Hi, a grocery chain wants to stop sending staff round with clipboards, so we need a self-driving shelf-scanning robot. It goes down the aisles while the shop is open, photographs the shelves and reports what's missing or misplaced. It should cover everything from the bottom shelf to 2 m up in one pass, from about 700 mm away, at 0.2 m/s, and move between aisles at 0.4 m/s. Plan on 150 a year.

It has to get through the 600 mm gap beside the tills and under a 2.1 m stockroom door, and weigh less than 85 kg for the van's lift. Floors are dusty and get mopped. There are bevelled door strips up to 8 mm high and some 1:12 ramps. It runs 3 hours on a charge at 400 W average, from a 25.6 V battery that one person can change with hand tools. The dock already exists: two contacts 52 mm apart and 82 mm off the floor, on a nose 90 mm wide, 95 mm high and 40 mm long, giving 29 V at 12 A. The bay is 650 mm deep from the dock's face. People will lean on this thing, so it shouldn't go over with a 100 N push at 1.5 m from any side. It needs an emergency stop button to IEC 60947-5-5, in easy reach, that stops it within 150 mm on a level floor.

We're a small robot builder, at home in sheet metal and formed plastic. Two people assemble each robot, and all the tooling together has to stay under $60,000, so no big steel moulds. Aim for $15,000 a robot in parts and labour.

**Design reasoning**

**One pass from the floor to two metres**

The single pass decides the layout. One camera on a lift needs fewer cameras, but if each pass covers a band of about 155 mm, it has to drive the aisle a dozen times. I use a fixed column of twelve cameras: two at 133 and 208 mm, then ten at 155 mm pitch from 395 to 1790 mm. The top one must look up by atan(210/700) = 17° to reach 2 m, so I need lenses with at least that half-angle. The widest gap between cameras, 187 mm, needs only 8°. Beside them run 27 LEDs at 60 mm pitch and six range sensors. This makes the robot 1900 mm tall.

A column in the middle of the base would be the easiest to balance, but the lowest cameras would then look into the base's own covers. So the tower stands on the left flank, and its face runs down almost to the floor. The price is a mass on one side.

**Standing up in a 600 mm gap**

I allow 25 mm a side at the tills, which leaves 550 mm from the skirt to the crown of the tower's face. The base is about 592 mm long. Four casters stand as far out as they can swivel inside the skirt, 444 x 386 mm apart.

Two steel counterweights, 90 mm in diameter and 110 mm long, stand over the right casters at 5.5 kg each. Moving the battery over instead would save that mass, but it is 180 mm wide in a box 195 mm wide inside. The box has to stay between the wheels.

I budget 65 kg, but my piece-by-piece estimate is nearer 73 kg, so I use the heavier figure for loads.

**Drive wheels that stay on the floor**

Two driven wheels midway along the base let it turn on the spot. Fixed rigidly among four casters, they would hang about 9 mm in the air at the foot of a 1:12 ramp: 226/12 = 19 mm rise at the front casters, about half of it at the axle. So each wheel sits on a milled aluminium arm that swings 5.4° each way. At 105 mm from its pivot, that gives ±9.9 mm.

The spring is 1.8 N/mm and compressed by 40 mm. It gives 72 N x 175/105 = 120 N at the wheel, and the unit's own weight brings that to about 150 N. The casters keep the rest.

- **Torque:** the ramp takes 60 N, and rolling perhaps 14 N. That is 74 N x 0.09 m / 2 = 3.3 N m a wheel, against 4 rated and 10 peak from a 50:1 gearmotor. The coupling is good for 15 N m.
- **Brakes:** 0.08 N m on the motor gives 4 N m at the wheel, or 89 N for the pair.
- **Bearings:** the wheel's middle is 90 mm out from the gearbox face, too far to hang on a 12 mm gearbox shaft. A 20 mm steel axle in two 6004 bearings carries the wheel, and an Oldham coupling passes only torque.

**A folded frame**

An 8 mm aluminium floor plate ties everything together. On it stands a box of 2.5 mm 5052 sheet, cut and bent. Sheet suits our shop and needs no tools of its own. The tower's spine is a hat section, 196 mm wide, which the optics plate closes into a box 76.5 mm deep. Two gussets tie it to the left wall between 275 and 760 mm.

The 100 N push gives 67 N m at the large cable window, where two 23 mm strips remain at the back. 67,000/76.5/115 mm² is about 8 MPa. Even three times that at the window's corners is far below the sheet's yield of about 190 MPa, so strength doesn't set the thickness. The optics plate returns onto two pilot pins, to keep its ten cameras' calibration.

**Covers without steel moulds**

Injection moulds for covers this size would use up the tooling budget at 150 a year. Bent sheet is cheap but can't give crowned faces with round corners. I vacuum-form 3 mm ABS and trim it on the router. The body shell, door and corner panel come off one ring-shaped tool. The base tapers upward and the skirt flares toward the floor, so both leave their tools.

Flat pieces are laser-cut. Cleats, hoods and the tower's exhaust duct are nylon powder prints, which need no tool. Small pieces that we need in number are the exceptions: the range sensor bezel, at 900 a year, gets a small injection mould, and the silicone boots get small press moulds.

**Heat, dust and cables**

The two computers take up to 210 W. They lie with their fins facing each other, and two filtered fans blow between them to a vent under the lid's grip. At 15 K rise that takes 12 litres a second. The grip's mouth is 120 x 27.5 mm, so the air leaves at about 3.6 m/s.

Silicone boots close the camera and light ports round their lenses. Light power climbs the forward side of the spine and data the rearward side. Base looms are tied down the corners of the box.

**Stopping and docking**

A lidar looks out of a slot between 236 and 263 mm, and depth sensors watch ahead and behind. A stop button sits in the tower's front side and another in its rear side, both at 1225 mm, in 22.5 mm holes. With the front one alone, someone behind the robot would have to reach 286 + 126 = 412 mm in and round the tower. Their contacts are in series, so either button cuts the motors' power, and the spring brakes close. The skirt's notch is 110 mm wide and 108 mm high, which leaves the dock's nose 10 mm a side. Behind it are two copper plates, 38 x 30 mm, at the dock's spacing.

**Building and servicing it**

Running gear goes onto the floor plate first, then the box, the tower, the skirt and the upper covers. The tower's optics are assembled on the bench. The battery goes in last, just before the door. To change it, one person takes out two door screws through the rear slit, unplugs the pack, removes two more screws and slides it out over the sill. Its front edge is held only by a catch. The pack weighs 13.5 kg, and from a deck at 160 mm it would have to be lifted 125 mm first, so the deck stands at 285 mm, with the lower shear panel beneath it. That costs 13.5 x 125/73 = 23 mm in the height of the centre of mass. The pack's sockets are low on its rear end, over its two screws, so it has to be unplugged before they can be reached.

**Check against the brief**

- **Shelf to 2 m in one pass:** to be tested at 0.2 m/s with the chosen lenses, and for light on the bottom shelf, as the lowest LED is 162 mm above the lowest camera.
- **Speed:** met; 260° a second at the wheel is 0.41 m/s.
- **Till gap and door:** met, at 550 mm wide and 1900 mm tall, though the pressure-sensitive edge it still needs will widen it. Steering through what is left of the gap is to be tested.
- **Dock and bay:** met in size; the robot ends about 613 mm from the dock's face. Met in current too, with a 15 A charge port for the dock's 12 A. Steering onto the nose with 10 mm a side is to be tested.
- **Mass under 85 kg:** met on the estimate of 73 kg; to be weighed.
- **1:12 ramp:** met by calculation on a dry floor, with 89 N of brake against 60 N and 4 N m of drive against 3.3. Climbing takes a friction of 74/300 = 0.25 at the drive wheels, so a freshly mopped ramp is to be tested.
- **8 mm strips:** the wheel travel covers them. Climbing depends on the bevel and is to be tested; a square edge that high would stop the casters.
- **3 hours at 400 W:** met by calculation with a new pack; 25.6 V x 60 Ah = 1536 Wh against 1200. Aged to 80% it keeps only 1229 Wh, so the capacity at which it is replaced has to be set.
- **Battery change:** met in layout; the 13.5 kg pack slides out at 285 mm, 9 mm above the sill.
- **100 N push at 1.5 m:** missed. Toward the shelf it is at best 720 N x 181 mm / 1500 mm = 87 N, and I estimate 83 N with the springs, there and backward. Casters swivelled inward by their 16 mm of trail take up to 8 N more off the figure toward the shelf. The till gap limits the stance's width and the dock's bay its length, and ballast alone would take the robot to at least 88 kg. Swivel casters can't stand farther out, so omni wheels on fixed axles must replace them, at least 100 N x 1500 mm / 720 N = 208 mm from the centre of mass on every side, plus up to about 20 mm for the robot's lean on its springs (9.9 mm of wheel travel in 228 mm, with the centre of mass some 470 mm up). They need squarer skirt corners, a test on dust and strips, and a push test at the weighed mass, because at 65 kg the 208 mm would become 235 mm.
- **Stop within 150 mm:** 0.4²/(2 x 1.2) = 67 mm, plus 40 mm if the brakes take 0.1 s. Full braking takes a friction of 89/300 = 0.3 at the drive wheels, so it is to be tested on a freshly mopped floor too. At full droop a wheel's load falls to about 100 N, and on a floor of friction 0.4 it would slide slightly.
- **Stop button:** met in layout from ahead and behind, with both buttons specified to IEC 60947-5-5. From behind, the rear one is 286 - 150 = 136 mm in from the end of the base. Missed from the aisle: from the robot's right they are 263 + 205 = 468 mm in, so a third button, in series with them, must go into the lid's right side.
- **Dust and mop water:** to be tested, with the fan filters and lens boots in place.
- **Assembly by two people:** to be tested on the first robot.
- **Cost and tooling:** not costed. The shared forming tool, folded frame and printed fittings serve both, but parts and labour have to be priced against $15,000, and all tools against $60,000, before release.

Three more weak spots are mine. There is no bumper, and below the lidar's plane no obstacle sensor watches the sides. A pressure-sensitive edge round the foot of the skirt and tower must stop the drives; its squash and the turning speed have to be matched, and it takes some of the 25 mm a side at the tills and of the 20 mm between the skirt and the dock's face. It can't soak up the 107 mm stop from 0.4 m/s, so a foot ahead, below the lidar's plane, is still left to the depth sensors; that is to be tested. The cooling flow is also unproven, and the battery stands only 9.5 mm from the lower 42 mm of the 100 mm high window that gives the tower its air. Both air flows, and the temperatures at full load, have to be measured first.

The model that follows doesn't have the omni wheels, the pressure-sensitive edge or the third stop button yet, and I won't release it until all three are in.

design.py (build123d, millimetres) builds the pieces and their assembly, and ends with product, the parts list, where each made piece names the folder of its shop programs. Its other words: bodies: what moves as one, the first standing still; joins: how the copies of a body hold; joints: a tree, each at 0 in the pose drawn; stops: copies that meet at the end of a range; rolls: how it runs on the floor; springs: their two ends; order: each copy with the way it comes from, and how far; show: about six seconds of the product at work; along: threaded on before the wire is fixed; yearly: how many are made in a year; spec: the ratings, loads, sizes and flows of such a product; drives: what moves each axis; harnesses: wires and cables with their ends, holds and runs, cut to length. Part 1 of 4:

FILE: design.py
"""Shelf-scanning inventory robot: a two-wheeled base with a camera and light tower on its left flank.

+x is forward along the aisle, +y toward the shelf, z up; the origin is on the floor between the drive wheels.
"""
import functools
import math
from collections import defaultdict, namedtuple

from build123d import *


FORE, AFT, LEFT, RIGHT, UP, DOWN = (1, 0, 0), (-1, 0, 0), (0, 1, 0), (0, -1, 0), (0, 0, 1), (0, 0, -1)
SIDES = (1, -1)

# ---------------------------------------------------------------- base covers
WALL, SEAM, BOND_LINE = 3, 2, 0.08
CROWN = 12  # each face bulges so far between its corners
# Rows: height, front, rear, half width, front corner radius, rear corner radius
BODY_ROWS = [(255, 303, -273, 253, 45, 105), (620, 260, -232, 222, 48, 92), (960, 198, -176, 179, 55, 80)]
SKIRT_BOTTOM, SKIRT_TOP, SKIRT_EDGE_R = 40, 233, 8
SKIRT_ROWS = [(20, 308, -286, 264, 50, 110), (SKIRT_TOP, 302, -276, 254, 46, 106)]  # drafted at the front too, and trimmed square below
WAIST_ROW = (0, 302, -272, 252, 45, 105)
DOME_R, DOME_X, DOME_TOP, LID_EDGE_R = 1000, 210, 938, 45
SKIRT_FLANGE, LEDGE_BLOCK, LEDGE_SCREW_INSET, LIDAR_NOTCH = 26, (30, 12, 10), 18, 33
LEDGE_SCREWS = {FORE: (0, 170), AFT: (0, 120), LEFT: (150, 0), RIGHT: (140, 0)}  # their distance from the middle of each face
SLOT_FLOOR, WAIST_Z = SKIRT_TOP + WALL, 266
LINE_W, LINE_H = 8, 10
BODY_BOTTOM, LID_SEAM = WAIST_Z + LINE_H + 0.5, 636
DOOR_HALF, TOWER_GAP_HALF = 140, 130.5
DOCK_NOTCH_W, DOCK_NOTCH_TOP = 110, 108  # at the front
SMILE_HALF, SMILE_DROP, SMILE_BACK = 165, 13, 238  # at the front
SLIT_H, SLIT_RAMP, REAR_SLIT, SIDE_SLIT = 7, 22, (-120, 120), (-135, 190)
Panel = namedtuple("Panel", "way z w h r crown_r")
PANELS = {"Front": Panel(1, 782, 200, 140, 18, 1500), "Rear": Panel(-1, 455, 240, 125, 25, 2100)}
PANEL_PLAY, LIGHT_BOX_DEPTH, LIGHT_BOX_RIM = 0.6, 22, 7
GRIP_W, GRIP_H, GRIP_OUT, GRIP_WALL, GRIP_Z, GRIP_VENT = 136, 62, 30, 2.5, 797, (120, 40, 8)
LID_SCREW_Y, LID_SCREW_Z = 128, 662
# Tabs of the lid and the door, screwed through the smile and the rear slit: x of the face that bears, and the screws' height
TAB_Y, TAB_W, TAB_T, LID_TAB, DOOR_TAB = 54, 16, 4, (SMILE_BACK, 631), (-221.5, 639)
LAP = 32  # height over which a cleat or foot is bonded to its cover
SONAR_Y, SONAR_Z, SONAR_D, SKIRT_SCREW_Z = 150, 170, 12, 66
SONAR_L = 14

# ---------------------------------------------------------------- tower covers
HEIGHT = 1900
TOWER_HALF, TOWER_BACK_HALF, TOWER_BACK, TOWER_FRONT = 131, 121, 125, 275
TOWER_CORNER_R, TOWER_TOP_R, TOWER_TOP_DRAFT = 45, 10, 2
TOWER_SEAM, FACE_SEAM, CHEEK_BACK = 692, 1041, 172
FOOT_BOTTOM, FOOT_BACK, FOOT_R = 38, 238, 28
FACE_HALF, FACE_CROWN_HALF, FACE_CROWN = 127, 106, 12
TOWER_NOTCH_HALF, TOWER_NOTCH_TOP = 96, 860  # under the lid
VENT_X, VENT_W, VENT_H, VENT_Z, VENT_PITCH, VENTS = 34, 50, 4, 1772, 8, 14
SHELL_SCREWS = [(75, 1840), (30, 1535), (30, 1238)]
# The optical face, toward the shelf
FACE_SCREW_X, RECESS_D, RECESS_DEPTH = 115, 11, 1
FACE_SCREWS = {"Foot face": (85, 218), "Lower face": (285, 470, 656, 842, 1032), "Upper face": (1050, 1325, 1600, 1875)}
LIGHT_X, LIGHT_Z, LIGHT_PITCH, LIGHTS_A_BAR, BARS, LIGHT_PORT = 58, 295, 60, 9, 3, (29, 33, 10)
CAMERA_X, CAMERA_Z, CAMERA_PITCH, CAMERAS, CAMERA_PORT = -75, 395, 155, 10, (27, 25, 7)
FOOT_CAMERAS, FOOT_PORT = [133, 208], (18, 18, 7)
LIGHT_LENS, CAMERA_LENS = (26, 22), (16, 13)  # diameter and length of the barrel
BOOT_WALL, BOOT_FLARE, BOOT_STRETCH, BOOT_SQUEEZE = 1.2, 12, 0.4, 0.8
# The barrel that each boot grips, the height of its floor, and its mouth
BOOTS = {"Light boot": (LIGHT_LENS[0], LIGHT_LENS[1] - 1, LIGHT_PORT), "Camera boot": (CAMERA_LENS[0], CAMERA_LENS[1] / 2, CAMERA_PORT)}
RANGER_X, RANGER_Z, RANGER_PITCH, RANGERS = -14, 325, 290, 6
BEZEL_W, BEZEL_H, BEZEL_R, BEZEL_SCREW, BEZEL_BACK, BEZEL_SEAT = 55, 84, 4, 36, 40, 42.5
Hood = namedtuple("Hood", "way y w top h out chin")
HOODS = {"Front": Hood(1, 218, 96, 1888, 110, 54, 48), "Rear": Hood(-1, 222, 90, 1888, 48, 32, 30)}
EYE_RECESS = 1.5
KEY_Y, KEY_Z, KEY_HOLE = 250, 1157, 10
KEY_X, KEY_LEAD_HOLE = -107.5, (-78, 1235)
STOP_Y, STOP_Z, STOP_HOLE = 205, 1225, 22.3  # IEC 60947-5-1 panel holes in the front and rear sides
LIGHT_ZS = [LIGHT_Z + k * LIGHT_PITCH for k in range(BARS * LIGHTS_A_BAR)]
BAR_ZS = LIGHT_ZS[LIGHTS_A_BAR // 2::LIGHTS_A_BAR]
CAMERA_ZS = [CAMERA_Z + k * CAMERA_PITCH for k in range(CAMERAS)]
RANGER_ZS = [RANGER_Z + k * RANGER_PITCH for k in range(RANGERS)]

# ---------------------------------------------------------------- chassis
SHEET, BEND_R, FLANGE, FLANGE_HOLE = 2.5, 2.5, 26, 16
BEND = SHEET + BEND_R
EDGE_BREAK = 0.3  # chamfer on the floor plate's outline and open holes, and under the waist decks' rim, where a hand meets them; milled but drawn square
FLOOR_Z, FLOOR_T, FLOOR_ENDS, FLOOR_WING, FLOOR_HALF = 50, 8, (-248, 282), (-116, 134), 185
BOX_X, BOX_Y = 142, 100
DECKS = {"Battery deck": 285, "Shoulder deck": 600, "Top deck": 790}
SHOULDER_Z, BOX_TOP, DECK_SCREW_X = DECKS["Shoulder deck"], DECKS["Top deck"], 122
ARCH_HALF, ARCH_TOP = 38, 132
EYE_X, EYE_Z, EYE_HALF = {"Front": 241.5, "Rear": -213}, {"Front": 630, "Rear": 639.5}, 38
CLEAT_X, CLEAT_Y, CLEAT_T, CORNER_SCREW = {"Front": 226, "Rear": -197}, {"Front": 72, "Rear": 108}, 8, (-168, 165)
BRACKET_X, BRACKET_W, BRACKET_SCREW_Y = 88, 40, -196
STUDS = {"Front": (281, 80), "Side": (50, -234), "Door": (-253, 0), "Corner": (-175, 218)}
SKIRT_CLEAT_SCREW, SKIRT_RAIL_SCREW, SKIRT_RAIL_RIB = (264, 78), (104, -218), 12
END_CLEAT_SCREW, END_CLEAT_W = (139, 218), 14
# The beams' ends sweep into the skirt's corners, as far as the casters have room to swivel
BEAM_X, CASTER_X, CASTER_Y, BEAM_KNEE = {"Front": 204, "Rear": -176}, {"Front": 242, "Rear": -202}, 193, 96
CASTER_H, CASTER_D, CASTER_W, CASTER_TRAIL, CASTER_PLATE, CASTER_HOLES = 90, 63, 24, 16, 60, 46
BEAM_W, BEAM_HALF, BEAM_T = 66, CASTER_Y + 32, 8
WEIGHT_D, WEIGHT_L, WEIGHT_INSET = 90, 110, 6
BEAM_TOP = CASTER_H + BEAM_T
POST_D, POST_X, POST_Y, PILLAR_D, SPACER_D = 18, 20, 80, 16, 12
PILLAR_Y = {"Front": 70, "Rear": 120}  # the front pair stands behind the lidar's field
WAIST_OPENING, WAIST_OPENING_HALF = {"Front": 190, "Rear": -190}, 109
FENDER_HALF, FENDER_Y, FENDER_SCREW = 75, -220, (40, -205)
FAN_SIZE, FAN_T, FAN_HOLES, FAN_APART, FAN_Z, TOWER_FAN_Z, FAN_PANEL_H = 80, 25, 71.5, 86, 700, 1778, 96
FILTER_T = 3
LIDAR_X, LIDAR_Z, LIDAR_HOLES, STAND_HALF, STAND_X = 252, 187, 44, 36, (190, 282)
CHARGE_X, CHARGE_BLOCK, CONTACT, CONTACT_Y, CONTACT_Z = FLOOR_ENDS[1], (20, 104, 54), (38, 30, 6), 26, 82
SPINE_Y, SPINE_HALF, SPINE_ENDS = 163, 98, (270, 1855)
OPTICS_Y, OPTICS_HALF, OPTICS_TOP, OPTICS_FOOT = 239.5, 124.5, 1887, (93, 116)
OPTICS_FRONT = OPTICS_Y + SHEET
OPTICS_SCREW_ZS = [320 + k * 300 for k in range(6)]
GUSSET_X, GUSSET_ENDS, GUSSET_SCREW_ZS = 62, (275, 760), (295, 520, 740)
RIB_Y, RIB_ZS, RIB_SCREW = 188, (330, 590), 11
FOOT_SCREW_X, FOOT_SCREW_ZS = 114, (115, 190)
SINK_W, SINK_SEAT, SINK_FIN, SINK_L, PAD_T = 70, 5.5, 22, 536, 0.5
BAR_SCREWS, BAR_PLUG, BAR_Y = (-210, -150, -90, -30, 90, 150, 210), 30, OPTICS_FRONT + SINK_SEAT + PAD_T
HUB_X, HUB_ZS = 0, (470, 1050, 1630)
FOOT_SPLIT, SPLICE_X, SPLICE, SPLICE_SCREW = 251, 110, (22, 36), 9
SHEAR_ZS, SHEAR_H, SHEAR_SCREW = (218, 428), 70, 24
BREAKER_Y, BREAKER_Z, BREAKER_FLANGE = -132, 430, (62, 88)
CATCH_HALF, CATCH_T, CATCH_LIP, CATCH_GAP, CATCH_SCREW = 30, 10, 27, 0.5, 20
TERMINAL_D, TERMINAL_L = 10, 24.5
DUCT_HALF, DUCT_ENDS, DUCT_WALL, DUCT_GAP = 86, (1733, 1886), 1.6, 1.5
# The air channel between the two computers' fins, and the cowl that leads it to the lid's vent
CHANNEL_ZS, CHANNEL_GAP, CHANNEL_SCREW = (FAN_Z - FAN_PANEL_H / 2, FAN_Z + FAN_PANEL_H / 2), 0.5, 28
COWL_COLLAR, COWL_KNEE, COWL_GAP, SEAL_W, SEAL_T = 16, -146, 7.5, 7, 8
RANGER_SCREW, PLUG_HOLE = 20, 18
FLANGE_X, PILOT_ZS, PILOT_D, PILOT_HOLE, PILOT_L = SPINE_HALF - SHEET + FLANGE_HOLE, (380, 1760), 4, 4.5, 8
# Openings for cables and hands: x, z, width, height
WINDOW_R, HEAD_NOTCH, FOOT_WINDOW = 12, (-40, OPTICS_TOP, 100, 124), (-38, 214, 20, 28)
SPINE_WINDOWS = [(0, 828, 150, 56), (0, 1200, 120, 36)]
FLANK_WINDOW, FLANK_WINDOW_ZS = (46, 115), (470, *range(760, 1776, 145))

# ---------------------------------------------------------------- drive, with stations from the middle outward
WHEEL_D, WHEEL_W, TRACK, RIM_D, RIM_WALL, RIM_WEB, HUB_D = 180, 40, 420, 150, 5, 6, 42
RIM_HOLES, RIM_HOLE_D, RIM_HOLE_R = 6, 24, 46
AXLE_Z = WHEEL_D / 2
GEAR_FACE, GEAR_D, GEAR_PILOT, GEAR_BOLT_R, GEAR_SHAFT, GEAR_SHAFT_L, GEAR_RATIO = 120, 52, 32, 20, 12, 25, 50
ARM_T, ARM_WEB, ARM_DISC, ARM_EYE, TAIL_H, TAIL_END, ROD_HOLE = 25, 12, 82, 34, 16, -86, 12
PIVOT_X, ROD_X, SWING = 105, -70, 5.4
ARM_FACE, ROD_Y = GEAR_FACE + ARM_T, GEAR_FACE + ARM_T / 2
HOUSING_D, HOUSING_FLANGE, HOUSING_FLANGE_T, HOUSING_BOLT_R, HOUSING_SPIGOT, HOUSING_BORE, HOUSING_END = 56, 80, 8, 34, 3, 36, 203
BEARING_BORE, BEARING_D, BEARING_W, BEARING_RING, BEARING_YS, RING_L = 20, 42, 12, 27, (166, 186), 8  # 6004
CLIP_GROOVE_D, CLIP_GROOVE_W, CLIP_T = 44.5, 1.85, 1.75  # DIN 472, 42 mm
STUB_END, COLLAR_D, COLLAR_L, AXLE_END, HUB_ENDS = 146, 26, 3, 225, (206, 226)
WHEEL_KEY, STUB_KEY = (6, 14, 3.5, 215), (4, 12, 2.5, 154.5)  # DIN 6885: width, length, depth in the shaft, station
COUPLING_D, COUPLING_ENDS, COUPLING_HUB, COUPLING_BORE, TENON_W, TENON_H = 28, (126, 163), 13, 16, 7, 4
CAP_D, CAP_T = 32, 3
PIN_D, BUSH_D, BUSH_L, BUSH_FLANGE, TUBE_D, TUBE_SHOULDER, TUBE_ENDS = 12, 16, 14, 1.8, 22, 26, (116, 168)
LUG_T, LUG_W, LUG_R, LUG_SCREW, LUG_YS = 12, 36, 14, 10, (102, 170)
# 1.8 N/mm: each drive wheel bears 150 N, enough to brake on a floor of friction 0.4; the rest of the weight keeps the casters down
SPRING_D, SPRING_WIRE, SPRING_COILS, SPRING_FITTED, SPRING_FREE = 24, 2.2, 13, 70, 110
BUFFER_D, BUFFER_H, ROD_L, NUT_H, SEAT_D, SEAT_T, SEAT_THREAD = 16, 8, 150, 6.8, 30, 5, 14
SPRING_Z = AXLE_Z + TAIL_H / 2
SEAT_Z, LOW_BUFFER_Z = SPRING_Z + SPRING_FITTED, FLOOR_Z + NUT_H
HIGH_BUFFER_Z = 2 * AXLE_Z - LOW_BUFFER_Z - BUFFER_H
PRESS, SLIP, RUN, LEAD, K6 = 0.07, 0.03, 0.06, 0.5, 0.01
PIN_PLAY = 0.15  # pressing the bushes home takes up to 0.1 of it

# ---------------------------------------------------------------- boards and bought units
VOLTS, PCB, STANDOFF = 25.6, 1.6, 10
Board = namedtuple("Board", "w h holes")
BOARDS = {"Power board": Board(200, 150, [(x, y) for x in (-94, 0, 94) for y in (-69, 69)]),
          "Control board": Board(130, 96, [(x, y) for x in (-59, 59) for y in (-42, 42)]),
          "Tower board": Board(124, 210, [(x, y) for x in (-56, 56) for y in (-99, 0, 99)]),
          "Glow board": Board(176, 100, [(x, y) for x in (-82, 82) for y in (-30, 30)]),
          "Light bar": Board(30, 520, [(0, y) for y in BAR_SCREWS])}
# Case length, width and height; flange thickness; screw places
Unit = namedtuple("Unit", "l w h flange holes")
UNITS = {"Battery": Unit(232, 180, 222, 3, [(x, y) for x in (-128, 128) for y in (-60, 60)]),
         "Navigation computer": Unit(196, 188, 70, 2, [(x, y) for x in (-108, 108) for y in (-78, 78)]),
         "Graphics computer": Unit(196, 188, 100, 2, [(x, y) for x in (-108, 108) for y in (-78, 78)]),
         "Network switch": Unit(170, 70, 28, 2, [(-93, 0), (93, 0)]),
         "Motor driver": Unit(100, 60, 28, 3, [(-58, 0), (58, 0)]),
         "Sonar unit": Unit(60, 40, 24, 3, [(-36, 0), (36, 0)]),
         "Breaker": Unit(56, 48, 26, 3, [(-36, 0), (36, 0)]),
         "Key switch": Unit(18, 32, 16, 2, [(-15, -4), (15, -4)]),
         "Speaker": Unit(140, 86, 48, 3, [(-78, 0), (78, 0)]),
         "Camera hub": Unit(110, 34, 18, 2, [(-61, 9), (61, -9)]),
         "Camera": Unit(30, 30, 20, 2, [(-20, 0), (20, 0)]),
         "Depth sensor": Unit(48, 18, 10, 3, [(-29, 0), (29, 0)])}
RANGER = (36, 56, 24)
CHANNEL_X, FIN_PITCH = UNITS["Graphics computer"].l / 2 + CHANNEL_GAP, 7
BEZEL_LEDGE = RANGER[2] + 0.6

# ---------------------------------------------------------------- standard fasteners
PITCH = {3: 0.5, 4: 0.7, 5: 0.8, 6: 1, 8: 1.25}
CLEARANCE = {2.9: 3.4, 3: 3.4, 4: 4.5, 5: 5.5, 6: 6.6, 8: 9}
# Head diameter, head height, key
HEADS = {"ISO4762": {3: (5.5, 3, 2.5), 4: (7, 4, 3), 5: (8.5, 5, 4), 6: (10, 6, 5)},
         "ISO7380": {3: (5.7, 1.65, 2), 4: (7.6, 2.2, 2.5), 5: (9.5, 2.75, 3), 6: (10.5, 3.3, 4), 8: (14, 4.4, 5)},
         "TAPPING": {2.9: (5.5, 2.4, 2)}}
SCREW_NAMES = {"ISO4762": "Cap screw", "ISO7380": "Button screw", "TAPPING": "Tapping screw", "HEX": "Hex standoff"}
CLINCH = {3: (4.2, 6.3, 1.5), 4: (5.4, 7.9, 2), 5: (6.4, 8.7, 2), 6: (8.7, 11, 4)}  # shank, body, height
STANDOFF_D, INSERT_D, INSERT_L, STUD_L = {3: 4.2}, 5, 6, 12
HEX_FLATS, HEX_STUD, HEX_DEPTH = {3: 5.5, 4: 7}, {3: 6, 4: 8}, 10  # male-female standoffs

# Sockets of the bought units, in their own coordinates: kind, middle of the mouth, way out, way of the row
PORTS = {
    "Battery": {"power": ("SB50", (-116, 30, 65), AFT, LEFT), "signal": ("Micro-Fit 2x3", (-116, -55, 25), AFT, LEFT),
                "charge": ("XT60", (-116, 55, 25), AFT, LEFT)},
    "Navigation computer": {"power": ("Mini-Fit 2x2", (98, 58, 16), FORE, LEFT), "control": ("USB-A", (98, 30, 16), FORE, LEFT),
                            "front eye": ("USB-A", (98, 0, 16), FORE, LEFT), "net": ("RJ45", (98, -50, 16), FORE, LEFT),
                            "rear eye": ("USB-A", (-98, -82, 16), AFT, LEFT)},
    "Graphics computer": {"power": ("Mini-Fit 2x2", (98, -62, 28), FORE, LEFT), "net": ("RJ45", (98, 55, 28), FORE, LEFT)},
    "Network switch": {**{f"net {k + 1}": ("RJ45", (-45 + 22 * k, 35, 16), LEFT, FORE) for k in range(6)},
                       "power": ("Micro-Fit 2x1", (40, -35, 16), RIGHT, FORE),
                       **{f"aerial {k + 1}": ("SMA", (-76 + 14 * k, 35, 16), LEFT, FORE) for k in range(2)}},
    "Motor driver": {"left": ("Micro-Fit 2x6", (-28, 30, 16), LEFT, FORE), "right": ("Micro-Fit 2x6", (28, 30, 16), LEFT, FORE),
                     "power": ("Mini-Fit 2x3", (30, 6, 28), UP, FORE), "bus": ("JST PH 3", (5, 6, 28), UP, FORE),
                     "front guard": ("JST PH 7", (-30, 14, 28), UP, FORE), "rear guard": ("JST PH 4", (-30, -16, 28), UP, FORE)},
    "Sonar unit": {"guard": ("JST PH 4", (18, 8, 24), UP, FORE), "echo 1": ("JST PH 2", (-18, -8, 24), UP, FORE), "echo 2": ("JST PH 2", (18, -10, 24), UP, FORE)},
    "Gearmotor": {"leads": ("Micro-Fit 2x6", (-29, 0, -92), AFT, UP)},
    "Lidar": {"power": ("M8 4", (-30, -14, 20), AFT, LEFT), "net": ("M8 4", (-30, 14, 20), AFT, LEFT), "guard": ("M8 8", (-30, 0, 10), AFT, LEFT)},
    "Speaker": {"sound": ("JST PH 2", (10, 43, 24), LEFT, FORE)},
    "Camera hub": {**{f"port {k + 1}": ("JST GH 5", (-45 + 15 * k, -8, 18), UP, FORE) for k in range(7)},
                   "net": ("JST GH 8", (-30, 9, 18), UP, FORE), "power": ("JST PH 3", (20, 9, 18), UP, FORE)},
    "Camera": {"data": ("JST GH 5", (0, 0, 0), DOWN, LEFT), "side": ("JST GH 5", (0, 15, 8), LEFT, FORE)},
    "Range sensor": {"data": ("JST GH 5", (0, 0, 0), DOWN, FORE)},
    "Depth sensor": {"data": ("JST GH 5", (0, 0, 0), DOWN, FORE)},
}
MOUTHS = {"SB50": (36, 16.5, 2.5), "Mini-Fit 2x2": (10, 10, 9), "USB-A": (13, 6, 12), "RJ45": (12, 11, 2.5), "Micro-Fit 2x1": (7.4, 4.4, 6),
          "Micro-Fit 2x6": (19.4, 7.4, 6), "SMA": (5, 5, 4), "M8 4": (8, 8, 7), "JST PH 2": (6.2, 5, 4.5), "JST PH 3": (8.2, 5, 4.5),
          "JST GH 5": (8, 4.6, 3), "JST GH 8": (11.8, 4.6, 3), "Micro-Fit 2x3": (10.4, 7.4, 6), "Mini-Fit 2x3": (14.2, 10, 9),
          "M8 8": (8, 8, 7), "JST PH 4": (10.2, 5, 4.5), "JST PH 7": (16.2, 5, 4.5), "XT60": (16.4, 8.8, 2.5)}
# Pairs of slots for cable ties: the middle of the bridge between them, in the sheet's two coordinates
TIE_SLOT, TIE_BRIDGE = (3, 8), 6
LOOM_X, LOOM_ZS = 128, (320, 385, 470, 545, 620, FAN_Z)
SIDE_TIE_XS, DOCK_LEAD_Z, GUARD_LEAD_Z = (110, 0, -110), 212, 180
TRUNK_X, TRUNK_ZS = -45, (280, 365, 575, 945, 1135, 1270, 1420, 1530, 1730)
RISER_X, RISER_ZS, AERIAL_ZS, LOW_TIE_X, LOW_TIE_ZS = 76, range(900, 1601, 140), range(1530, 969, -140), 50, (700,)
FLOOR_TIE, TOP_TIE, WAIST_TIE, FOOT_TIE = (195, 0), (-112, 20), (95, -175), (-34, 172)


# ================================================================ the skin
def plan(row, inset=0):
    """The base's outline at one height: four crowned faces with round corners."""
    z, front, rear, half, front_r, rear_r = row
    front, rear, half = front - inset, rear + inset, half - inset
    corners = [(front - CROWN, CROWN - half), (front - CROWN, half - CROWN), (rear + CROWN, half - CROWN), (rear + CROWN, CROWN - half)]
    crowns = [(front, 0), ((front + rear) / 2, half), (rear, 0), ((front + rear) / 2, -half)]
    with BuildSketch(Plane.XY.offset(z)) as outline:
        with BuildLine():
            for start, crown, end in zip(corners, crowns, corners[1:] + corners[:1]):
                ThreePointArc(start, crown, end)
        make_face()
        fillet([v for v in outline.vertices() if v.X > 0], front_r - inset)
        fillet([v for v in outline.vertices() if v.X < 0], rear_r - inset)
    return outline.sketch


@functools.cache
def base_body(inset=0):
    with BuildPart() as part:
        loft([plan(row, inset) for row in BODY_ROWS])
        with Locations((DOME_X, 0, DOME_TOP - DOME_R)):
            Sphere(DOME_R - inset, rotation=(90, 0, -90), mode=Mode.INTERSECT)
        fillet(part.faces().filter_by(GeomType.SPHERE)[0].edges(), LID_EDGE_R - inset)
    return part.part


@functools.cache
def skirt_body(inset=0):
    low, (top, *high) = SKIRT_ROWS
    with BuildPart() as part:
        loft([plan(low, inset), plan((top - inset, *high), inset)])
        fillet(part.faces().sort_by(Axis.Z)[-1].edges(), max(SKIRT_EDGE_R - inset, 1))
    return part.part


def tower_half(y):
    return TOWER_BACK_HALF + (TOWER_HALF - TOWER_BACK_HALF) * (y - TOWER_BACK) / (TOWER_FRONT - TOWER_BACK)


def tower_side(way, y, z):
    """The plane of the tower's front (1) or rear (-1) side at a place; its z points out and its y up."""
    along = Vector(TOWER_HALF - TOWER_BACK_HALF, way * (TOWER_FRONT - TOWER_BACK), 0)
    return Plane((way * tower_half(y), y, z), x_dir=along, z_dir=along.cross(Vector(UP)))


def tower_plan(inset=0, z=0):
    """The tower's section, carried on past its open front."""
    side = inset / tower_side(1, TOWER_FRONT, 0).z_dir.X
    back, front = TOWER_BACK + inset, TOWER_FRONT + 15
    with BuildSketch(Plane.XY.offset(z)) as outline:
        Polygon(*[(s * (tower_half(y) - side), y) for s, y in ((-1, front), (-1, back), (1, back), (1, front))], align=None)
        fillet(outline.vertices().group_by(Axis.Y)[0], TOWER_CORNER_R - inset)
    return outline.sketch


@functools.cache
def tower_body(inset=0):
    roof = Plane((0, TOWER_FRONT, HEIGHT), z_dir=Vector(UP).rotate(Axis.X, TOWER_TOP_DRAFT)).offset(-inset)
    with BuildPart() as part:
        extrude(tower_plan(inset, FOOT_BOTTOM + inset), HEIGHT, dir=UP)
        split(bisect_by=roof, keep=Keep.BOTTOM)
        fillet(part.faces().sort_by(Axis.Z)[-1].edges().sort_by(Axis.Y)[:-1], TOWER_TOP_R - inset)
        fillet(part.faces().sort_by(Axis.Z)[0].edges().sort_by(Axis.Y)[:-1], FOOT_R - inset)
    return part.part


def face_plan(inset=0, z=0, half=FACE_HALF, back=OPTICS_FRONT):
    """All that lies behind the optical face: a crown between two flat margins."""
    y = TOWER_FRONT - inset
    with BuildSketch(Plane.XY.offset(z)) as outline:
        with BuildLine():
            Polyline((-FACE_CROWN_HALF, y), (-half, y), (-half, back), (half, back), (half, y), (FACE_CROWN_HALF, y))
            ThreePointArc((FACE_CROWN_HALF, y), (0, y + FACE_CROWN), (-FACE_CROWN_HALF, y))
        make_face()
        fillet([v for v in outline.vertices() if abs(v.X) < half - 1], 30)
    return outline.sketch


def on_skin(solid, start, way):
    """The plane that touches the skin where a line from inside comes out; its z points out and its x is level."""
    point, normal = max(solid.find_intersection_points(Axis(start, way)), key=lambda hit: hit[0].dot(Vector(way)))
    return Plane(point, x_dir=Vector(UP).cross(normal), z_dir=normal)


def frame(origin, z, x):
    return Plane(origin, x_dir=x, z_dir=z).location


# ================================================================ where every copy sits, and what fastens it
PLACES = defaultdict(list)  # piece: the places of its copies
HOLES = defaultdict(list)  # piece: its fastening holes, in its own coordinates
STANDARD = {}  # fastener: its standard name
PRESSED = defaultdict(list)  # copy: the nuts, standoffs, studs and inserts pressed into it, and the way each comes from
SCREWS = defaultdict(list)  # fastening: its screws, the way each comes from, and its length
HOST = {}  # fastener copy: the copy that carries it
Bore = namedtuple("Bore", "at along d depth tap")


def place(piece, *places):
    """Sets copies of a piece, and gives the name of the last."""
    PLACES[piece] += places or [Location()]
    return f"{piece}-{len(PLACES[piece])}"


def all_of(*pieces):
    return [f"{piece}-{k + 1}" for piece in pieces for k in range(len(PLACES[piece]))]


def piece_of(copy):
    return copy.rpartition("-")[0]


def place_of(copy):
    return PLACES[piece_of(copy)][int(copy.rpartition("-")[2]) - 1]


def point(where, local):
    return (where * Pos(local)).position


def heading(where, local):
    return point(where, local) - where.position


def bore(copy, at, along, d, depth, tap=False):
    back = place_of(copy).inverse()
    hole = Bore(point(back, at), heading(back, along), d, depth, tap)
    if all((hole.at - other.at).length > 0.01 for other in HOLES[piece_of(copy)]):
        HOLES[piece_of(copy)].append(hole)


def fastener(piece, standard, at, axis, host):
    STANDARD[piece] = standard
    copy = place(piece, Plane(at, z_dir=axis).location)
    HOST[copy] = host
    return copy


def fasten(name, standard, d, length, seats, out, through, grip, into, by):
    """Screws with their heads on seats pass through the copies named, grip thick in all, into a tapped hole, a clinch nut,
    a heat-set insert, a pilot hole, a bought unit's own thread, or a clinch standoff of the length given."""
    out, size = Vector(out), f"{d}x{length}" if standard == "TAPPING" else f"M{d}x{length}"
    for seat in map(Vector, seats):
        SCREWS[name].append((fastener(f"{SCREW_NAMES[standard]} {size}", f"{standard} {size}", seat, out, into), out, length))
        for copy in through:
            bore(copy, seat + out * 0.5, -out, CLEARANCE[d], grip + 1)
        mouth = seat - out * grip
        if by == "tap":
            bore(into, mouth, -out, d, math.ceil(length - grip + 2 * PITCH[d]), tap=True)
        elif by == "pilot":
            bore(into, mouth, -out, 2.3, math.ceil(length - grip + 0.5))
        elif by == "insert":
            bore(into, mouth + out, -out, INSERT_D, length - grip + 3)
            PRESSED[into].append((fastener("Insert M4", f"INSERT M4x{INSERT_L}", mouth - out * 0.1, out, into), out, 10))
        elif by == "clinch":
            bore(into, mouth, -out, CLINCH[d][0], SHEET)
            PRESSED[into].append((fastener(f"Clinch nut M{d}", f"CLINCH M{d}", mouth - out * SHEET, -out, into), -out, 5))
        elif by != "own":
            root = mouth - out * by
            bore(into, root, out, STANDOFF_D[d], SHEET)
            PRESSED[into].append((fastener(f"Standoff M{d}x{by:g}", f"STANDOFF M{d}x{by:g}", root, out, into), -out, by + 3))


def mount(piece, where, d, length, into, by="clinch"):
    """Sets a bought unit, and screws its flange down."""
    copy, unit = place(piece, where), UNITS[piece]
    fasten(copy, "ISO7380", d, length, [point(where, (x, y, unit.flange)) for x, y in unit.holes], heading(where, UP), [copy], unit.flange, into, by)


def mount_board(piece, where, into):
    fasten(place(piece, where), "ISO7380", 3, 8, [point(where, (x, y, PCB)) for x, y in BOARDS[piece].holes], heading(where, UP), [], PCB, into, STANDOFF)


def mount_fan(where, into, filtered=False):
    grip, length = (FAN_T + FILTER_T, 35) if filtered else (FAN_T, 30)
    corners = [point(where, (s * FAN_HOLES / 2, t * FAN_HOLES / 2, grip)) for s in SIDES for t in SIDES]
    fan = place("Fan", where)
    fasten(place("Fan filter", where * Pos(0, 0, FAN_T)) if filtered else fan, "ISO7380", 4, length, corners, heading(where, UP), [], grip, into, "clinch")


def ring_of(where, r, z):
    return [point(where * Rot(0, 0, 45 + 90 * k), (r, 0, z)) for k in range(4)]


for one in ("Floor plate", "Left wall", "Right wall", *DECKS, "Fan panel", "Cowl", "Fender", "Lidar stand", "Spine", "Optics plate", "Foot plate", "Exhaust duct",
            "Skirt", "Skirt rail", "Front end cleat", "Rear end cleat", "Front ledge", "Rear ledge", "Foot ledge", "Face cap", "Skirt bracket", "Front waist deck", "Rear waist deck",
            "Front light line", "Rear light line", "Body shell", "Door", "Corner panel", "Lid", "Lid grip",
            "Front cleat", "Side cleat", "Door cleat", "Corner cleat", "Lid cleat", "Skirt cleat", "Rear rail", *(f"{name} foot" for name in STUDS),
            "Front diffuser", "Rear diffuser", "Front light box", "Rear light box", "Tower shell", "Tower foot", *FACE_SCREWS):
    place(one)

# Drive units: left, then right
DRIVES = [frame((0, 0, AXLE_Z), (0, side, 0), FORE) for side in SIDES]
for side, axle in zip(SIDES, DRIVES):
    outward, pivot, rod = (0, side, 0), axle * Pos(PIVOT_X, 0), Pos(ROD_X, side * ROD_Y)
    arm = place("Swing arm", axle * Pos(0, 0, GEAR_FACE))
    motor = place("Gearmotor", axle * Pos(0, 0, GEAR_FACE))
    place("Gearmotor shaft", axle * Pos(0, 0, GEAR_FACE))
    housing = place("Axle housing", axle * Pos(0, 0, ARM_FACE))
    for station in BEARING_YS:
        place("Bearing outer ring", axle * Pos(0, 0, station))
        place("Bearing inner ring", axle * Pos(0, 0, station))
        place("Spacer ring", axle * Pos(0, 0, station + BEARING_W))
    place("Circlip", axle * Pos(0, 0, BEARING_YS[1] + BEARING_W + 0.05))
    shaft = place("Axle", axle * Pos(0, 0, BEARING_YS[0]))
    place("Wheel key", axle * Pos(BEARING_BORE / 2 - WHEEL_KEY[2], 0, WHEEL_KEY[3]))
    place("Coupling key", axle * Pos(GEAR_SHAFT / 2 - STUB_KEY[2], 0, STUB_KEY[3]))
    for piece, end, way in zip(("Motor hub", "Axle hub"), COUPLING_ENDS, SIDES):
        hub = place(piece, axle * Pos(0, 0, end) * Rot(90 - 90 * way, 0, 0))
        seat = point(place_of(hub), (-(GEAR_SHAFT - SLIP) / 2 - 6, 0, COUPLING_HUB / 2))
        SCREWS[hub].append((fastener("Set screw M5x6", "ISO4026 M5x6", seat, AFT, hub), Vector(AFT), 10))
    place("Coupling disc", axle * Pos(0, 0, sum(COUPLING_ENDS) / 2))
    place("Wheel rim", axle * Pos(0, 0, TRACK / 2))
    place("Tyre", axle * Pos(0, 0, TRACK / 2))
    cap = place("Hub cap", axle * Pos(0, 0, HUB_ENDS[1]))
    fasten(cap, "ISO7380", 8, 16, [point(axle, (0, 0, HUB_ENDS[1] + CAP_T))], outward, [cap], HUB_ENDS[1] + CAP_T - AXLE_END, shaft, "tap")
    fasten(motor, "ISO4762", 5, 20, ring_of(axle, GEAR_BOLT_R, GEAR_FACE + ARM_WEB), outward, [arm], ARM_WEB, motor, "own")
    fasten(housing, "ISO4762", 5, 20, ring_of(axle, HOUSING_BOLT_R, ARM_FACE + HOUSING_FLANGE_T), outward, [housing], HOUSING_FLANGE_T, arm, "tap")
    place("Pivot tube", pivot * Pos(0, 0, TUBE_ENDS[0]))
    place("Pivot bush", pivot * Pos(0, 0, TUBE_ENDS[0]), pivot * Pos(0, 0, TUBE_ENDS[1]) * Rot(180, 0, 0))
    place("Pivot pin", pivot * Pos(0, 0, LUG_YS[0]))
    for station in LUG_YS:
        y = side * (station + LUG_T / 2)
        lug = place("Pivot lug", frame((PIVOT_X, y + LUG_T / 2, AXLE_Z), RIGHT, FORE))
        fasten(arm, "ISO7380", 6, 20, [(PIVOT_X + s * LUG_SCREW, y, FLOOR_Z - FLOOR_T) for s in SIDES], DOWN, ["Floor plate-1"], FLOOR_T, lug, "tap")
        bore(lug, (PIVOT_X, y, AXLE_Z + LUG_R), DOWN, 5, 10, tap=True)
        SCREWS[lug].append((fastener("Set screw M5x6", "ISO4026 M5x6", (PIVOT_X, y, AXLE_Z + (PIN_D - PIN_PLAY) / 2 + 6), UP, lug), Vector(UP), 10))
    place("Spring rod", rod * Pos(0, 0, FLOOR_Z - FLOOR_T + ROD_L))
    bore("Floor plate-1", (ROD_X, side * ROD_Y, FLOOR_Z), DOWN, 8, FLOOR_T + 3, tap=True)
    place("Jam nut", rod * Pos(0, 0, FLOOR_Z), rod * Pos(0, 0, SEAT_Z + SEAT_T))
    place("Buffer", rod * Pos(0, 0, LOW_BUFFER_Z), rod * Pos(0, 0, HIGH_BUFFER_Z))
    place("Spring", rod * Pos(0, 0, SPRING_Z))
    place("Spring seat", rod * Pos(0, 0, SEAT_Z))

# Caster beams, with the pillars that carry the ledges and waist decks
for end, x in BEAM_X.items():
    beam = place(f"{end} caster beam", Pos(x, 0, CASTER_H))
    posts = [(x + s * POST_X, t * POST_Y) for s in SIDES for t in SIDES]
    place("Beam post", *[Pos(*at, FLOOR_Z) for at in posts])
    fasten(beam, "ISO4762", 6, 55, [(*at, BEAM_TOP) for at in posts], UP, [beam], BEAM_TOP - FLOOR_Z, "Floor plate-1", "tap")
    slot = [f"{end} ledge-1", f"{end} waist deck-1"]
    for side in SIDES:
        swivel, y = Pos(CASTER_X[end], side * CASTER_Y, CASTER_H), side * PILLAR_Y[end]
        plate = place("Caster plate", swivel)
        place("Caster fork", swivel)
        place("Caster wheel", swivel * Pos(-CASTER_TRAIL, 0, CASTER_D / 2 - CASTER_H))
        seats = [point(swivel, (s * CASTER_HOLES / 2, t * CASTER_HOLES / 2, -3)) for s in SIDES for t in SIDES]
        if side > 0:
            fasten(plate, "ISO7380", 6, 10, seats, DOWN, [plate], 3, beam, "tap")
        else:
            weight = place("Counterweight", swivel * Rot(0, 0, 90 + 45 * PANELS[end].way) * Pos(WEIGHT_INSET, 0, BEAM_T))
            fasten(plate, "ISO7380", 6, 20, seats, DOWN, [plate, beam], 3 + BEAM_T, weight, "tap")
        pillar = place("Pillar", Pos(x, y, BEAM_TOP))
        fasten(pillar, "ISO7380", 6, 20, [(x, y, CASTER_H)], DOWN, [beam], BEAM_T, pillar, "tap")
        place("Slot spacer", Pos(x, y, SLOT_FLOOR))
        fasten(slot[1], "ISO7380", 6, 45, [(x, y, WAIST_Z)], UP, slot, WAIST_Z - SKIRT_TOP, pillar, "tap")
    at = (math.copysign(FENDER_SCREW[0], x), FENDER_SCREW[1])
    place("Slot spacer", Pos(*at, SLOT_FLOOR))
    fasten(slot[1], "ISO7380", 6, 45, [(*at, WAIST_Z)], UP, slot, WAIST_Z - SKIRT_TOP, "Fender-1", "clinch")

# The box and what it carries
place("Shear panel", *[Pos(0, 0, z) for z in SHEAR_ZS])
for side, wall in zip(SIDES, ("Left wall-1", "Right wall-1")):
    outward = (0, side, 0)
    fasten(wall, "ISO7380", 6, 10, [(s * x, side * (BOX_Y - FLANGE_HOLE), FLOOR_Z + SHEET) for s in SIDES for x in (56, 124)], UP, [wall], SHEET, "Floor plate-1", "tap")
    for deck, z in DECKS.items():
        fasten(f"{deck}-1", "ISO7380", 5, 10, [(s * DECK_SCREW_X, side * BOX_Y, z - FLANGE_HOLE) for s in SIDES], outward, [wall], SHEET, f"{deck}-1", "clinch")
    fasten("Fan panel-1", "ISO7380", 4, 8, [(BOX_X - FLANGE_HOLE, side * BOX_Y, FAN_Z + s * CHANNEL_SCREW) for s in SIDES], outward, [wall], SHEET, "Fan panel-1", "clinch")
    fasten("Cowl-1", "ISO7380", 4, 8, [(-CHANNEL_X - COWL_COLLAR / 2, side * BOX_Y, FAN_Z + s * CHANNEL_SCREW) for s in SIDES], outward, [wall], SHEET, "Cowl-1", "insert")
    for panel, z in zip(all_of("Shear panel"), SHEAR_ZS):
        fasten(panel, "ISO7380", 5, 10, [(BOX_X - FLANGE_HOLE, side * BOX_Y, z + s * SHEAR_SCREW) for s in SIDES], outward, [wall], SHEET, panel, "clinch")
    mount_fan(frame((BOX_X, side * FAN_APART / 2, FAN_Z), FORE, LEFT), "Fan panel-1", filtered=True)
    bracket = place("Shell bracket", Pos(side * BRACKET_X, -BOX_Y, SHOULDER_Z))
    fasten(bracket, "ISO7380", 4, 8, [(side * BRACKET_X + s * 10, -BOX_Y - SHEET, SHOULDER_Z - FLANGE - FLANGE_HOLE) for s in SIDES], RIGHT, [bracket], SHEET, "Right wall-1", "clinch")
    fasten("Body shell-1", "ISO7380", 4, 16, [(side * BRACKET_X, BRACKET_SCREW_Y, SHOULDER_Z + CLEAT_T)], UP, ["Side cleat-1"], CLEAT_T, bracket, "clinch")
fasten("Fender-1", "ISO7380", 4, 8, [(s * 55, -BOX_Y - SHEET, SKIRT_TOP - FLANGE_HOLE) for s in SIDES], RIGHT, ["Fender-1"], SHEET, "Right wall-1", "clinch")
# The battery's front flange slides under a catch, so that two screws at the rear free it; its deck stands higher than the door's sill, so that it slides out
BATTERY, BATTERY_Z = UNITS["Battery"], DECKS["Battery deck"]
place("Battery", Pos(0, -2, BATTERY_Z))
fasten("Battery-1", "ISO7380", 6, 12, [point(place_of("Battery-1"), (x, y, BATTERY.flange)) for x, y in BATTERY.holes if x < 0], UP, ["Battery-1"], BATTERY.flange, "Battery deck-1", "clinch")
fasten(place("Battery catch"), "ISO7380", 4, 16, [(BOX_X + BEND + CATCH_T, s * CATCH_SCREW, BATTERY_Z - FLANGE_HOLE) for s in SIDES], FORE, ["Battery catch-1"], CATCH_T, "Battery deck-1", "clinch")
mount("Navigation computer", frame((0, 0, BOX_TOP - STANDOFF), DOWN, FORE), 3, 8, "Top deck-1", STANDOFF)  # hangs with its fins toward those of the graphics computer
mount("Graphics computer", Pos(0, 0, SHOULDER_Z), 4, 8, "Shoulder deck-1")
mount("Network switch", Pos(0, -50, BOX_TOP), 4, 8, "Top deck-1")
mount("Motor driver", frame((BEAM_X["Rear"], 0, BEAM_TOP), UP, RIGHT), 4, 10, "Rear caster beam-1", "tap")
mount("Sonar unit", frame((CASTER_X["Rear"], CASTER_Y - 15, BEAM_TOP), UP, RIGHT), 4, 10, "Rear caster beam-1", "tap")
mount("Breaker", frame((-BOX_X - BEND, BREAKER_Y, BREAKER_Z), AFT, UP), 4, 8, "Right wall-1")
mount("Speaker", frame((-10, -BOX_Y, 500), RIGHT, FORE), 4, 8, "Right wall-1")
mount_board("Power board", frame((0, SHEET - BOX_Y - STANDOFF, 375), RIGHT, FORE), "Right wall-1")
mount_board("Control board", frame((0, SHEET - BOX_Y - STANDOFF, 700), RIGHT, FORE), "Right wall-1")
for end, x in EYE_X.items():
    mount("Depth sensor", frame((x, 0, EYE_Z[end]), (x, 0, 0), (0, x, 0)), 3, 8, "Shoulder deck-1")
place("Lidar", Pos(LIDAR_X, 0, LIDAR_Z))
fasten("Lidar-1", "ISO7380", 3, 8, [(LIDAR_X, s * LIDAR_HOLES / 2, LIDAR_Z - SHEET) for s in SIDES], DOWN, ["Lidar stand-1"], SHEET, "Lidar-1", "own")
fasten("Lidar stand-1", "ISO7380", 5, 10, [(STAND_X[0] - 6, s * 22, BEAM_TOP + SHEET) for s in SIDES], UP, ["Lidar stand-1"], SHEET, "Front caster beam-1", "tap")
place("Charge block", frame((CHARGE_X - CHARGE_BLOCK[0], 0, FLOOR_Z + CHARGE_BLOCK[2] / 2), FORE, LEFT))
fasten("Charge block-1", "ISO7380", 6, 20, [(CHARGE_X - CHARGE_BLOCK[0] / 2, s * CONTACT_Y, FLOOR_Z - FLOOR_T) for s in SIDES], DOWN, ["Floor plate-1"], FLOOR_T, "Charge block-1", "tap")
for side in SIDES:
    contact = place("Charge contact", frame((CHARGE_X, side * CONTACT_Y, CONTACT_Z), FORE, LEFT))
    fasten("contacts", "ISO4762", 4, 25, [(CHARGE_X - CHARGE_BLOCK[0], side * CONTACT_Y + s * 11, CONTACT_Z) for s in SIDES], AFT, ["Charge block-1"], CHARGE_BLOCK[0], contact, "tap")
    place("Terminal post", frame((CHARGE_X, side * CONTACT_Y, CONTACT_Z), AFT, LEFT))
    bore("Charge block-1", (CHARGE_X + 0.5, side * CONTACT_Y, CONTACT_Z), AFT, TERMINAL_D + 0.5, CHARGE_BLOCK[0] + 1)
    fasten("terminals", "ISO4762", 4, 30, [(CHARGE_X - TERMINAL_L, side * CONTACT_Y, CONTACT_Z)], AFT, [], TERMINAL_L, contact, "tap")

# The tower's frame and optics
for side in SIDES:
    x = side * (GUSSET_X + FLANGE_HOLE)
    gusset = place("Gusset", frame((side * GUSSET_X, (BOX_Y + SPINE_Y) / 2, GUSSET_ENDS[0]), UP, (side, 0, 0)))
    fasten("gussets", "ISO7380", 5, 10, [(x, BOX_Y - SHEET, z) for z in GUSSET_SCREW_ZS], RIGHT, ["Left wall-1"], SHEET, gusset, "clinch")
    fasten("Spine-1", "ISO7380", 5, 10, [(x, SPINE_Y + SHEET, z) for z in GUSSET_SCREW_ZS], LEFT, ["Spine-1"], SHEET, gusset, "clinch")
    mount_fan(frame((side * FAN_APART / 2, SPINE_Y + SHEET, TOWER_FAN_Z), LEFT, AFT), "Spine-1")
    place("Antenna", frame((side * 62, SPINE_Y, 1690), RIGHT, UP))
    fasten("Optics plate-1", "ISO7380", 4, 8, [(side * FLANGE_X, OPTICS_FRONT, z) for z in OPTICS_SCREW_ZS], LEFT, ["Optics plate-1"], SHEET, "Spine-1", "clinch")
    splice = place("Splice", frame((side * SPLICE_X, OPTICS_Y, FOOT_SPLIT), RIGHT, FORE))
    for name, plate, way in ((splice, "Optics plate-1", 1), ("Foot plate-1", "Foot plate-1", -1)):
        fasten(name, "ISO7380", 4, 8, [(side * SPLICE_X, OPTICS_FRONT, FOOT_SPLIT + way * SPLICE_SCREW)], LEFT, [plate], SHEET, splice, "clinch")
    fasten("Foot plate-1", "ISO7380", 4, 16, [(side * sum(OPTICS_FOOT) / 2, OPTICS_FRONT - FLANGE_HOLE, FLOOR_Z - FLOOR_T)], DOWN, ["Floor plate-1"], FLOOR_T, "Foot plate-1", "clinch")
    fasten("Tower foot-1", "ISO7380", 4, 8, [(side * FOOT_SCREW_X, OPTICS_FRONT + WALL, z) for z in FOOT_SCREW_ZS], LEFT, ["Tower foot-1"], WALL, "Foot plate-1", "clinch")
    fasten("Tower shell-1", "ISO7380", 4, 10, [(side * x, TOWER_BACK, z) for x, z in SHELL_SCREWS], RIGHT, ["Tower shell-1"], WALL, "Spine-1", "own")
    fasten("shell posts", "HEX", 4, SPINE_Y - TOWER_BACK - WALL, [(side * x, SPINE_Y, z) for x, z in SHELL_SCREWS], RIGHT, [], 0, "Spine-1", "clinch")
    for name, heights in FACE_SCREWS.items():
        fasten(f"{name}-1", "ISO7380", 4, 10, [(side * FACE_SCREW_X, TOWER_FRONT - RECESS_DEPTH, z) for z in heights], LEFT, [f"{name}-1"], WALL - RECESS_DEPTH, "Optics plate-1", "own")
        for z in heights:
            into = "Foot plate-1" if z < FOOT_SPLIT else "Spine-1" if z < SPINE_ENDS[1] else "Optics plate-1"
            through = ["Optics plate-1"] * (into == "Spine-1")
            fasten(f"{into} posts", "HEX", 4, round(TOWER_FRONT - WALL - OPTICS_FRONT), [(side * FACE_SCREW_X, OPTICS_FRONT, z)], LEFT, through, SHEET * len(through), into, "clinch")
    turned = Rot(0, 90 - 90 * side, 0)
    cheek = place("Tower cheek", Pos(0, 0, (WAIST_Z + TOWER_SEAM - SEAM / 2) / 2) * turned * tower_side(1, TOWER_FRONT, 0).offset(-WALL).location)
    for s in SIDES:
        where = Pos(0, 0, place_of(cheek).position.Z + s * (RIB_ZS[1] - RIB_ZS[0]) / 2) * turned * Pos(SPINE_HALF, RIB_Y, 0)
        rib, skin = place("Cheek rib", where), tower_side(side, RIB_Y, where.position.Z)
        fasten("ribs", "ISO7380", 4, 10, [point(where, (4, 0, t * (RIB_SCREW + 3))) for t in SIDES], (side, 0, 0), [rib], 4, "Spine-1", "clinch")
        fasten(cheek, "ISO7380", 4, 10, [skin.origin], skin.z_dir, [cheek], WALL, rib, "insert")
mount_board("Tower board", frame((0, SPINE_Y + SHEET - STANDOFF, 1020), RIGHT, FORE), "Spine-1")
for z in PILOT_ZS:  # the optics plate goes back onto the same two pins, and keeps its calibration
    pin = place("Pilot pin", frame((FLANGE_X, OPTICS_Y - SHEET, z), LEFT, FORE))
    bore("Spine-1", place_of(pin).position, LEFT, PILOT_HOLE, SHEET)
    PRESSED["Spine-1"].append((pin, Vector(RIGHT), PILOT_L + 3))
KEY = UNITS["Key switch"]
place("Key switch", frame((KEY_X, OPTICS_FRONT, KEY_Z), LEFT, UP))
fasten("Key switch-1", "ISO7380", 3, 12, [point(place_of("Key switch-1"), (x, y, KEY.flange)) for x, y in KEY.holes], LEFT, ["Optics plate-1"], KEY.flange + SHEET, "Spine-1", "clinch")
for z in FOOT_CAMERAS + CAMERA_ZS:
    mount("Camera", frame((CAMERA_X, OPTICS_FRONT, z), LEFT, UP), 3, 8, "Foot plate-1" if z < FOOT_SPLIT else "Optics plate-1")
for z in HUB_ZS:
    mount("Camera hub", frame((HUB_X, OPTICS_Y, z), RIGHT, UP), 3, 8, "Optics plate-1")

for z in RANGER_ZS:
    sensor = place("Range sensor", frame((RANGER_X, OPTICS_FRONT, z), LEFT, AFT))
    fasten(sensor, "ISO7380", 3, 8, [(RANGER_X, OPTICS_Y, z + s * RANGER_SCREW) for s in SIDES], RIGHT, ["Optics plate-1"], SHEET, sensor, "own")
    fasten("Optics plate-1 posts", "HEX", 3, BEZEL_BACK, [(RANGER_X, OPTICS_FRONT, z + s * BEZEL_SCREW) for s in SIDES], LEFT, [], 0, "Optics plate-1", "clinch")
    bezel = place("Bezel", frame((RANGER_X, OPTICS_FRONT, z), LEFT, AFT))
    fasten("bezels", "ISO7380", 3, 8, [(RANGER_X, OPTICS_FRONT + BEZEL_SEAT, z + s * BEZEL_SCREW) for s in SIDES], LEFT, [bezel], BEZEL_SEAT - BEZEL_BACK, "Optics plate-1", "own")
for z in BAR_ZS:
    sink = place("Light sink", Pos(LIGHT_X, OPTICS_FRONT, z))
    place("Thermal pad", frame((LIGHT_X, BAR_Y - PAD_T, z), LEFT, AFT))
    place("Light bar", frame((LIGHT_X, BAR_Y, z), LEFT, AFT))
    fasten("light bars", "ISO7380", 3, 12, [(LIGHT_X, BAR_Y + PCB, z + k) for k in BAR_SCREWS], LEFT, [sink], BAR_Y + PCB - OPTICS_FRONT, "Optics plate-1", "clinch")
place("Collimator", *[frame((LIGHT_X, BAR_Y + PCB, z), LEFT, AFT) for z in LIGHT_ZS])
place("Light boot", *PLACES["Collimator"])
place("Camera boot", *[frame((CAMERA_X, OPTICS_FRONT + UNITS["Camera"].h, z), LEFT, AFT) for z in FOOT_CAMERAS + CAMERA_ZS])

# Edge trim round the openings that cables pass: its size, and the sheet that it grips
TRIMS = {}
for name, (x, z, w, h) in zip(("Lower window trim", "Upper window trim"), SPINE_WINDOWS):
    TRIMS[name] = ((w, h, WINDOW_R), "Spine-1")
    place(name, frame((x, SPINE_Y + SHEET / 2, z), RIGHT, FORE))


def hood_eyes(hood):
    """Planes of a hood's windows in its own coordinates: one on its chin, and one on its face if that is tall enough."""
    chin = Plane((0, hood.chin / 2 - hood.h, hood.out - hood.chin / 2), x_dir=FORE, z_dir=(0, -1, 1))
    return [chin] + [Plane((0, -22, hood.out), x_dir=FORE, z_dir=UP)] * (hood.h - hood.chin > 40)


# Fittings of the covers
for end, hood in HOODS.items():
    skin = tower_side(hood.way, hood.y, hood.top)
    copy = place(f"{end} hood", skin.location)
    fasten(copy, "TAPPING", 2.9, 9.5, [point(skin.location, (s * (hood.w / 2 - 7), -7, -WALL)) for s in SIDES], -skin.z_dir, ["Tower shell-1"], WALL, copy, "pilot")
    bore("Tower shell-1", point(skin.location, (0, -18, 0.5)), -skin.z_dir, 24, WALL + 1)
    for eye in hood_eyes(hood):
        where = skin.location * eye.offset(-UNITS["Depth sensor"].h - EYE_RECESS).location
        sensor = place("Depth sensor", where)
        fasten(sensor, "TAPPING", 2.9, 9.5, [point(where, (x, y, 0)) for x, y in UNITS["Depth sensor"].holes], heading(where, DOWN), [], UNITS["Depth sensor"].flange, copy, "pilot")
for side in SIDES:
    skin = tower_side(side, STOP_Y, STOP_Z)
    place("Stop button", skin.location)
    place("Stop button nut", skin.offset(-WALL).location)
    bore("Tower shell-1", skin.offset(0.5).origin, -skin.z_dir, STOP_HOLE + 0.2, WALL + 1)
skin = tower_side(-1, KEY_Y, KEY_Z)
bore("Tower shell-1", skin.offset(0.5).origin, -skin.z_dir, KEY_HOLE, WALL + 1)
for side, end in zip(SIDES, PANELS):
    skin = on_skin(skirt_body(), (0, side * SONAR_Y, SONAR_Z), AFT)
    place("Sonar", skin.location)
    bore("Skirt-1", skin.offset(0.5).origin, -skin.z_dir, SONAR_D, WALL + 2)
    for block, x, y in (("Skirt cleat-1", SKIRT_CLEAT_SCREW[0], side * SKIRT_CLEAT_SCREW[1]), ("Skirt rail-1", side * SKIRT_RAIL_SCREW[0], SKIRT_RAIL_SCREW[1]),
                        (f"{end} end cleat-1", side * END_CLEAT_SCREW[0], END_CLEAT_SCREW[1])):
        fasten("Skirt-1", "ISO7380", 4, 16, [(x, y, FLOOR_Z + CLEAT_T)], UP, [block], CLEAT_T, "Floor plate-1", "tap")
    # The ledges are screwed to blocks under the skirt's flange: two on each face of the base
    for way, (x, y) in LEDGE_SCREWS.items():
        skin = on_skin(skirt_body(), (side * x, side * y, SKIRT_TOP - WALL - LEDGE_BLOCK[2]), way).offset(-LEDGE_SCREW_INSET)
        x, y, _ = skin.origin
        block, half = place("Ledge block", frame((x, y, SKIRT_TOP - WALL), DOWN, skin.x_dir)), "Front ledge-1" if x > 0 else "Rear ledge-1"
        fasten(half, "ISO7380", 4, 12, [(x, y, SLOT_FLOOR)], UP, [half], 2 * WALL, block, "insert")
        bore("Skirt-1", (x, y, SKIRT_TOP + 0.5), DOWN, CLEARANCE[5], WALL + 1)
skin = on_skin(skirt_body(), (0, 0, SKIRT_SCREW_Z), AFT)
fasten("Skirt-1", "ISO7380", 4, 12, [skin.origin], skin.z_dir, ["Skirt-1"], WALL, "Skirt bracket-1", "insert")
fasten("Skirt bracket-1", "ISO7380", 4, 12, [(FLOOR_ENDS[0] + 12, s * 16, FLOOR_Z + 5) for s in SIDES], UP, ["Skirt bracket-1"], 5, "Floor plate-1", "tap")
for side in SIDES:
    skin = on_skin(base_body(), (0, side * LID_SCREW_Y, LID_SCREW_Z), AFT)
    fasten("Lid-1", "ISO7380", 4, 10, [skin.origin], skin.z_dir, ["Lid-1"], WALL, "Rear rail-1", "insert")
    fasten("Lid-1", "ISO7380", 4, 10, [(LID_TAB[0] + TAB_T, side * TAB_Y, LID_TAB[1])], FORE, ["Lid cleat-1"], TAB_T, "Front cleat-1", "insert")
    fasten("Door-1", "ISO7380", 4, 10, [(DOOR_TAB[0] - TAB_T, side * TAB_Y, DOOR_TAB[1])], AFT, ["Door cleat-1"], TAB_T, "Rear rail-1", "insert")
    for end, name, block in (("Front", "Body shell-1", "Front cleat-1"), ("Rear", "Rear rail-1", "Rear rail-1")):
        fasten(name, "ISO7380", 4, 16, [(CLEAT_X[end], side * CLEAT_Y[end], SHOULDER_Z + CLEAT_T)], UP, [block], CLEAT_T, "Shoulder deck-1", "clinch")
fasten("Corner panel-1", "ISO7380", 4, 16, [(*CORNER_SCREW, SHOULDER_Z + CLEAT_T)], UP, ["Corner cleat-1"], CLEAT_T, "Shoulder deck-1", "clinch")
for name, (x, y) in STUDS.items():
    deck = "Front waist deck-1" if x > 0 else "Rear waist deck-1"
    bore(deck, (x, y, WAIST_Z), DOWN, 4, SHEET)
    bore(f"{name} foot-1", (x, y, WAIST_Z), UP, 5, 30)
    PRESSED[deck].append((fastener("Stud M4", f"STUD M4x{STUD_L}", (x, y, WAIST_Z - SHEET), UP, deck), Vector(DOWN), STUD_L + 3))
COWL_MOUTH = on_skin(base_body(WALL), (0, 0, GRIP_Z), AFT).offset(-COWL_GAP)
place("Cowl seal", COWL_MOUTH.location)
GLOW = {end: on_skin(base_body(), (0, 0, panel.z), (panel.way, 0, 0)).offset(-WALL - LIGHT_BOX_DEPTH) for end, panel in PANELS.items()}
for end, back in GLOW.items():
    where = back.offset(-PCB).location
    fasten(place("Glow board", where), "TAPPING", 2.9, 9.5, [point(where, (x, y, 0)) for x, y in BOARDS["Glow board"].holes], -back.z_dir, [], PCB, f"{end} light box-1", "pilot")


# ================================================================ features that many pieces share
BASE = (Align.CENTER, Align.CENTER, Align.MIN)


def slab(xs, ys, zs, mode=Mode.ADD):
    with Locations((sum(xs) / 2, sum(ys) / 2, sum(zs) / 2)):
        Box(*(abs(b - a) for a, b in (xs, ys, zs)), mode=mode)


def disc(d, z0, z1, mode=Mode.ADD):
    with Locations((0, 0, (z0 + z1) / 2)):
        Cylinder(d / 2, abs(z1 - z0), mode=mode)


def turn(profile, mode=Mode.ADD):
    """Revolves a closed profile of (diameter, z) about z."""
    with BuildSketch(Plane.XZ) as section:
        Polygon(*[(d / 2, z) for d, z in profile], align=None)
    revolve(section.sketch, Axis.Z, mode=mode)


def sleeve(inside, outside, z0, z1, lead=LEAD):
    """The profile of a ring, or of a pin if inside is 0, with a lead-in on its outer edges."""
    return [(inside, z0), (outside - 2 * lead, z0), (outside, z0 + lead), (outside, z1 - lead), (outside - 2 * lead, z1), (inside, z1)]


def drill(piece):
    """The piece's fastening holes. Threads are plain, and the tap drill goes two pitches deeper."""
    cutters = []
    for hole in HOLES[piece]:
        mouth = Plane(hole.at, z_dir=hole.along)
        cutters.append(Solid.make_cylinder(hole.d / 2, hole.depth, mouth))
        if hole.tap:
            core, deep = (hole.d - PITCH[hole.d]) / 2, hole.depth + 2 * PITCH[hole.d]
            cutters += [Solid.make_cylinder(core, deep, mouth), Solid.make_cone(core, 0, 0.6 * core, mouth.offset(deep))]
    add(cutters, mode=Mode.SUBTRACT)
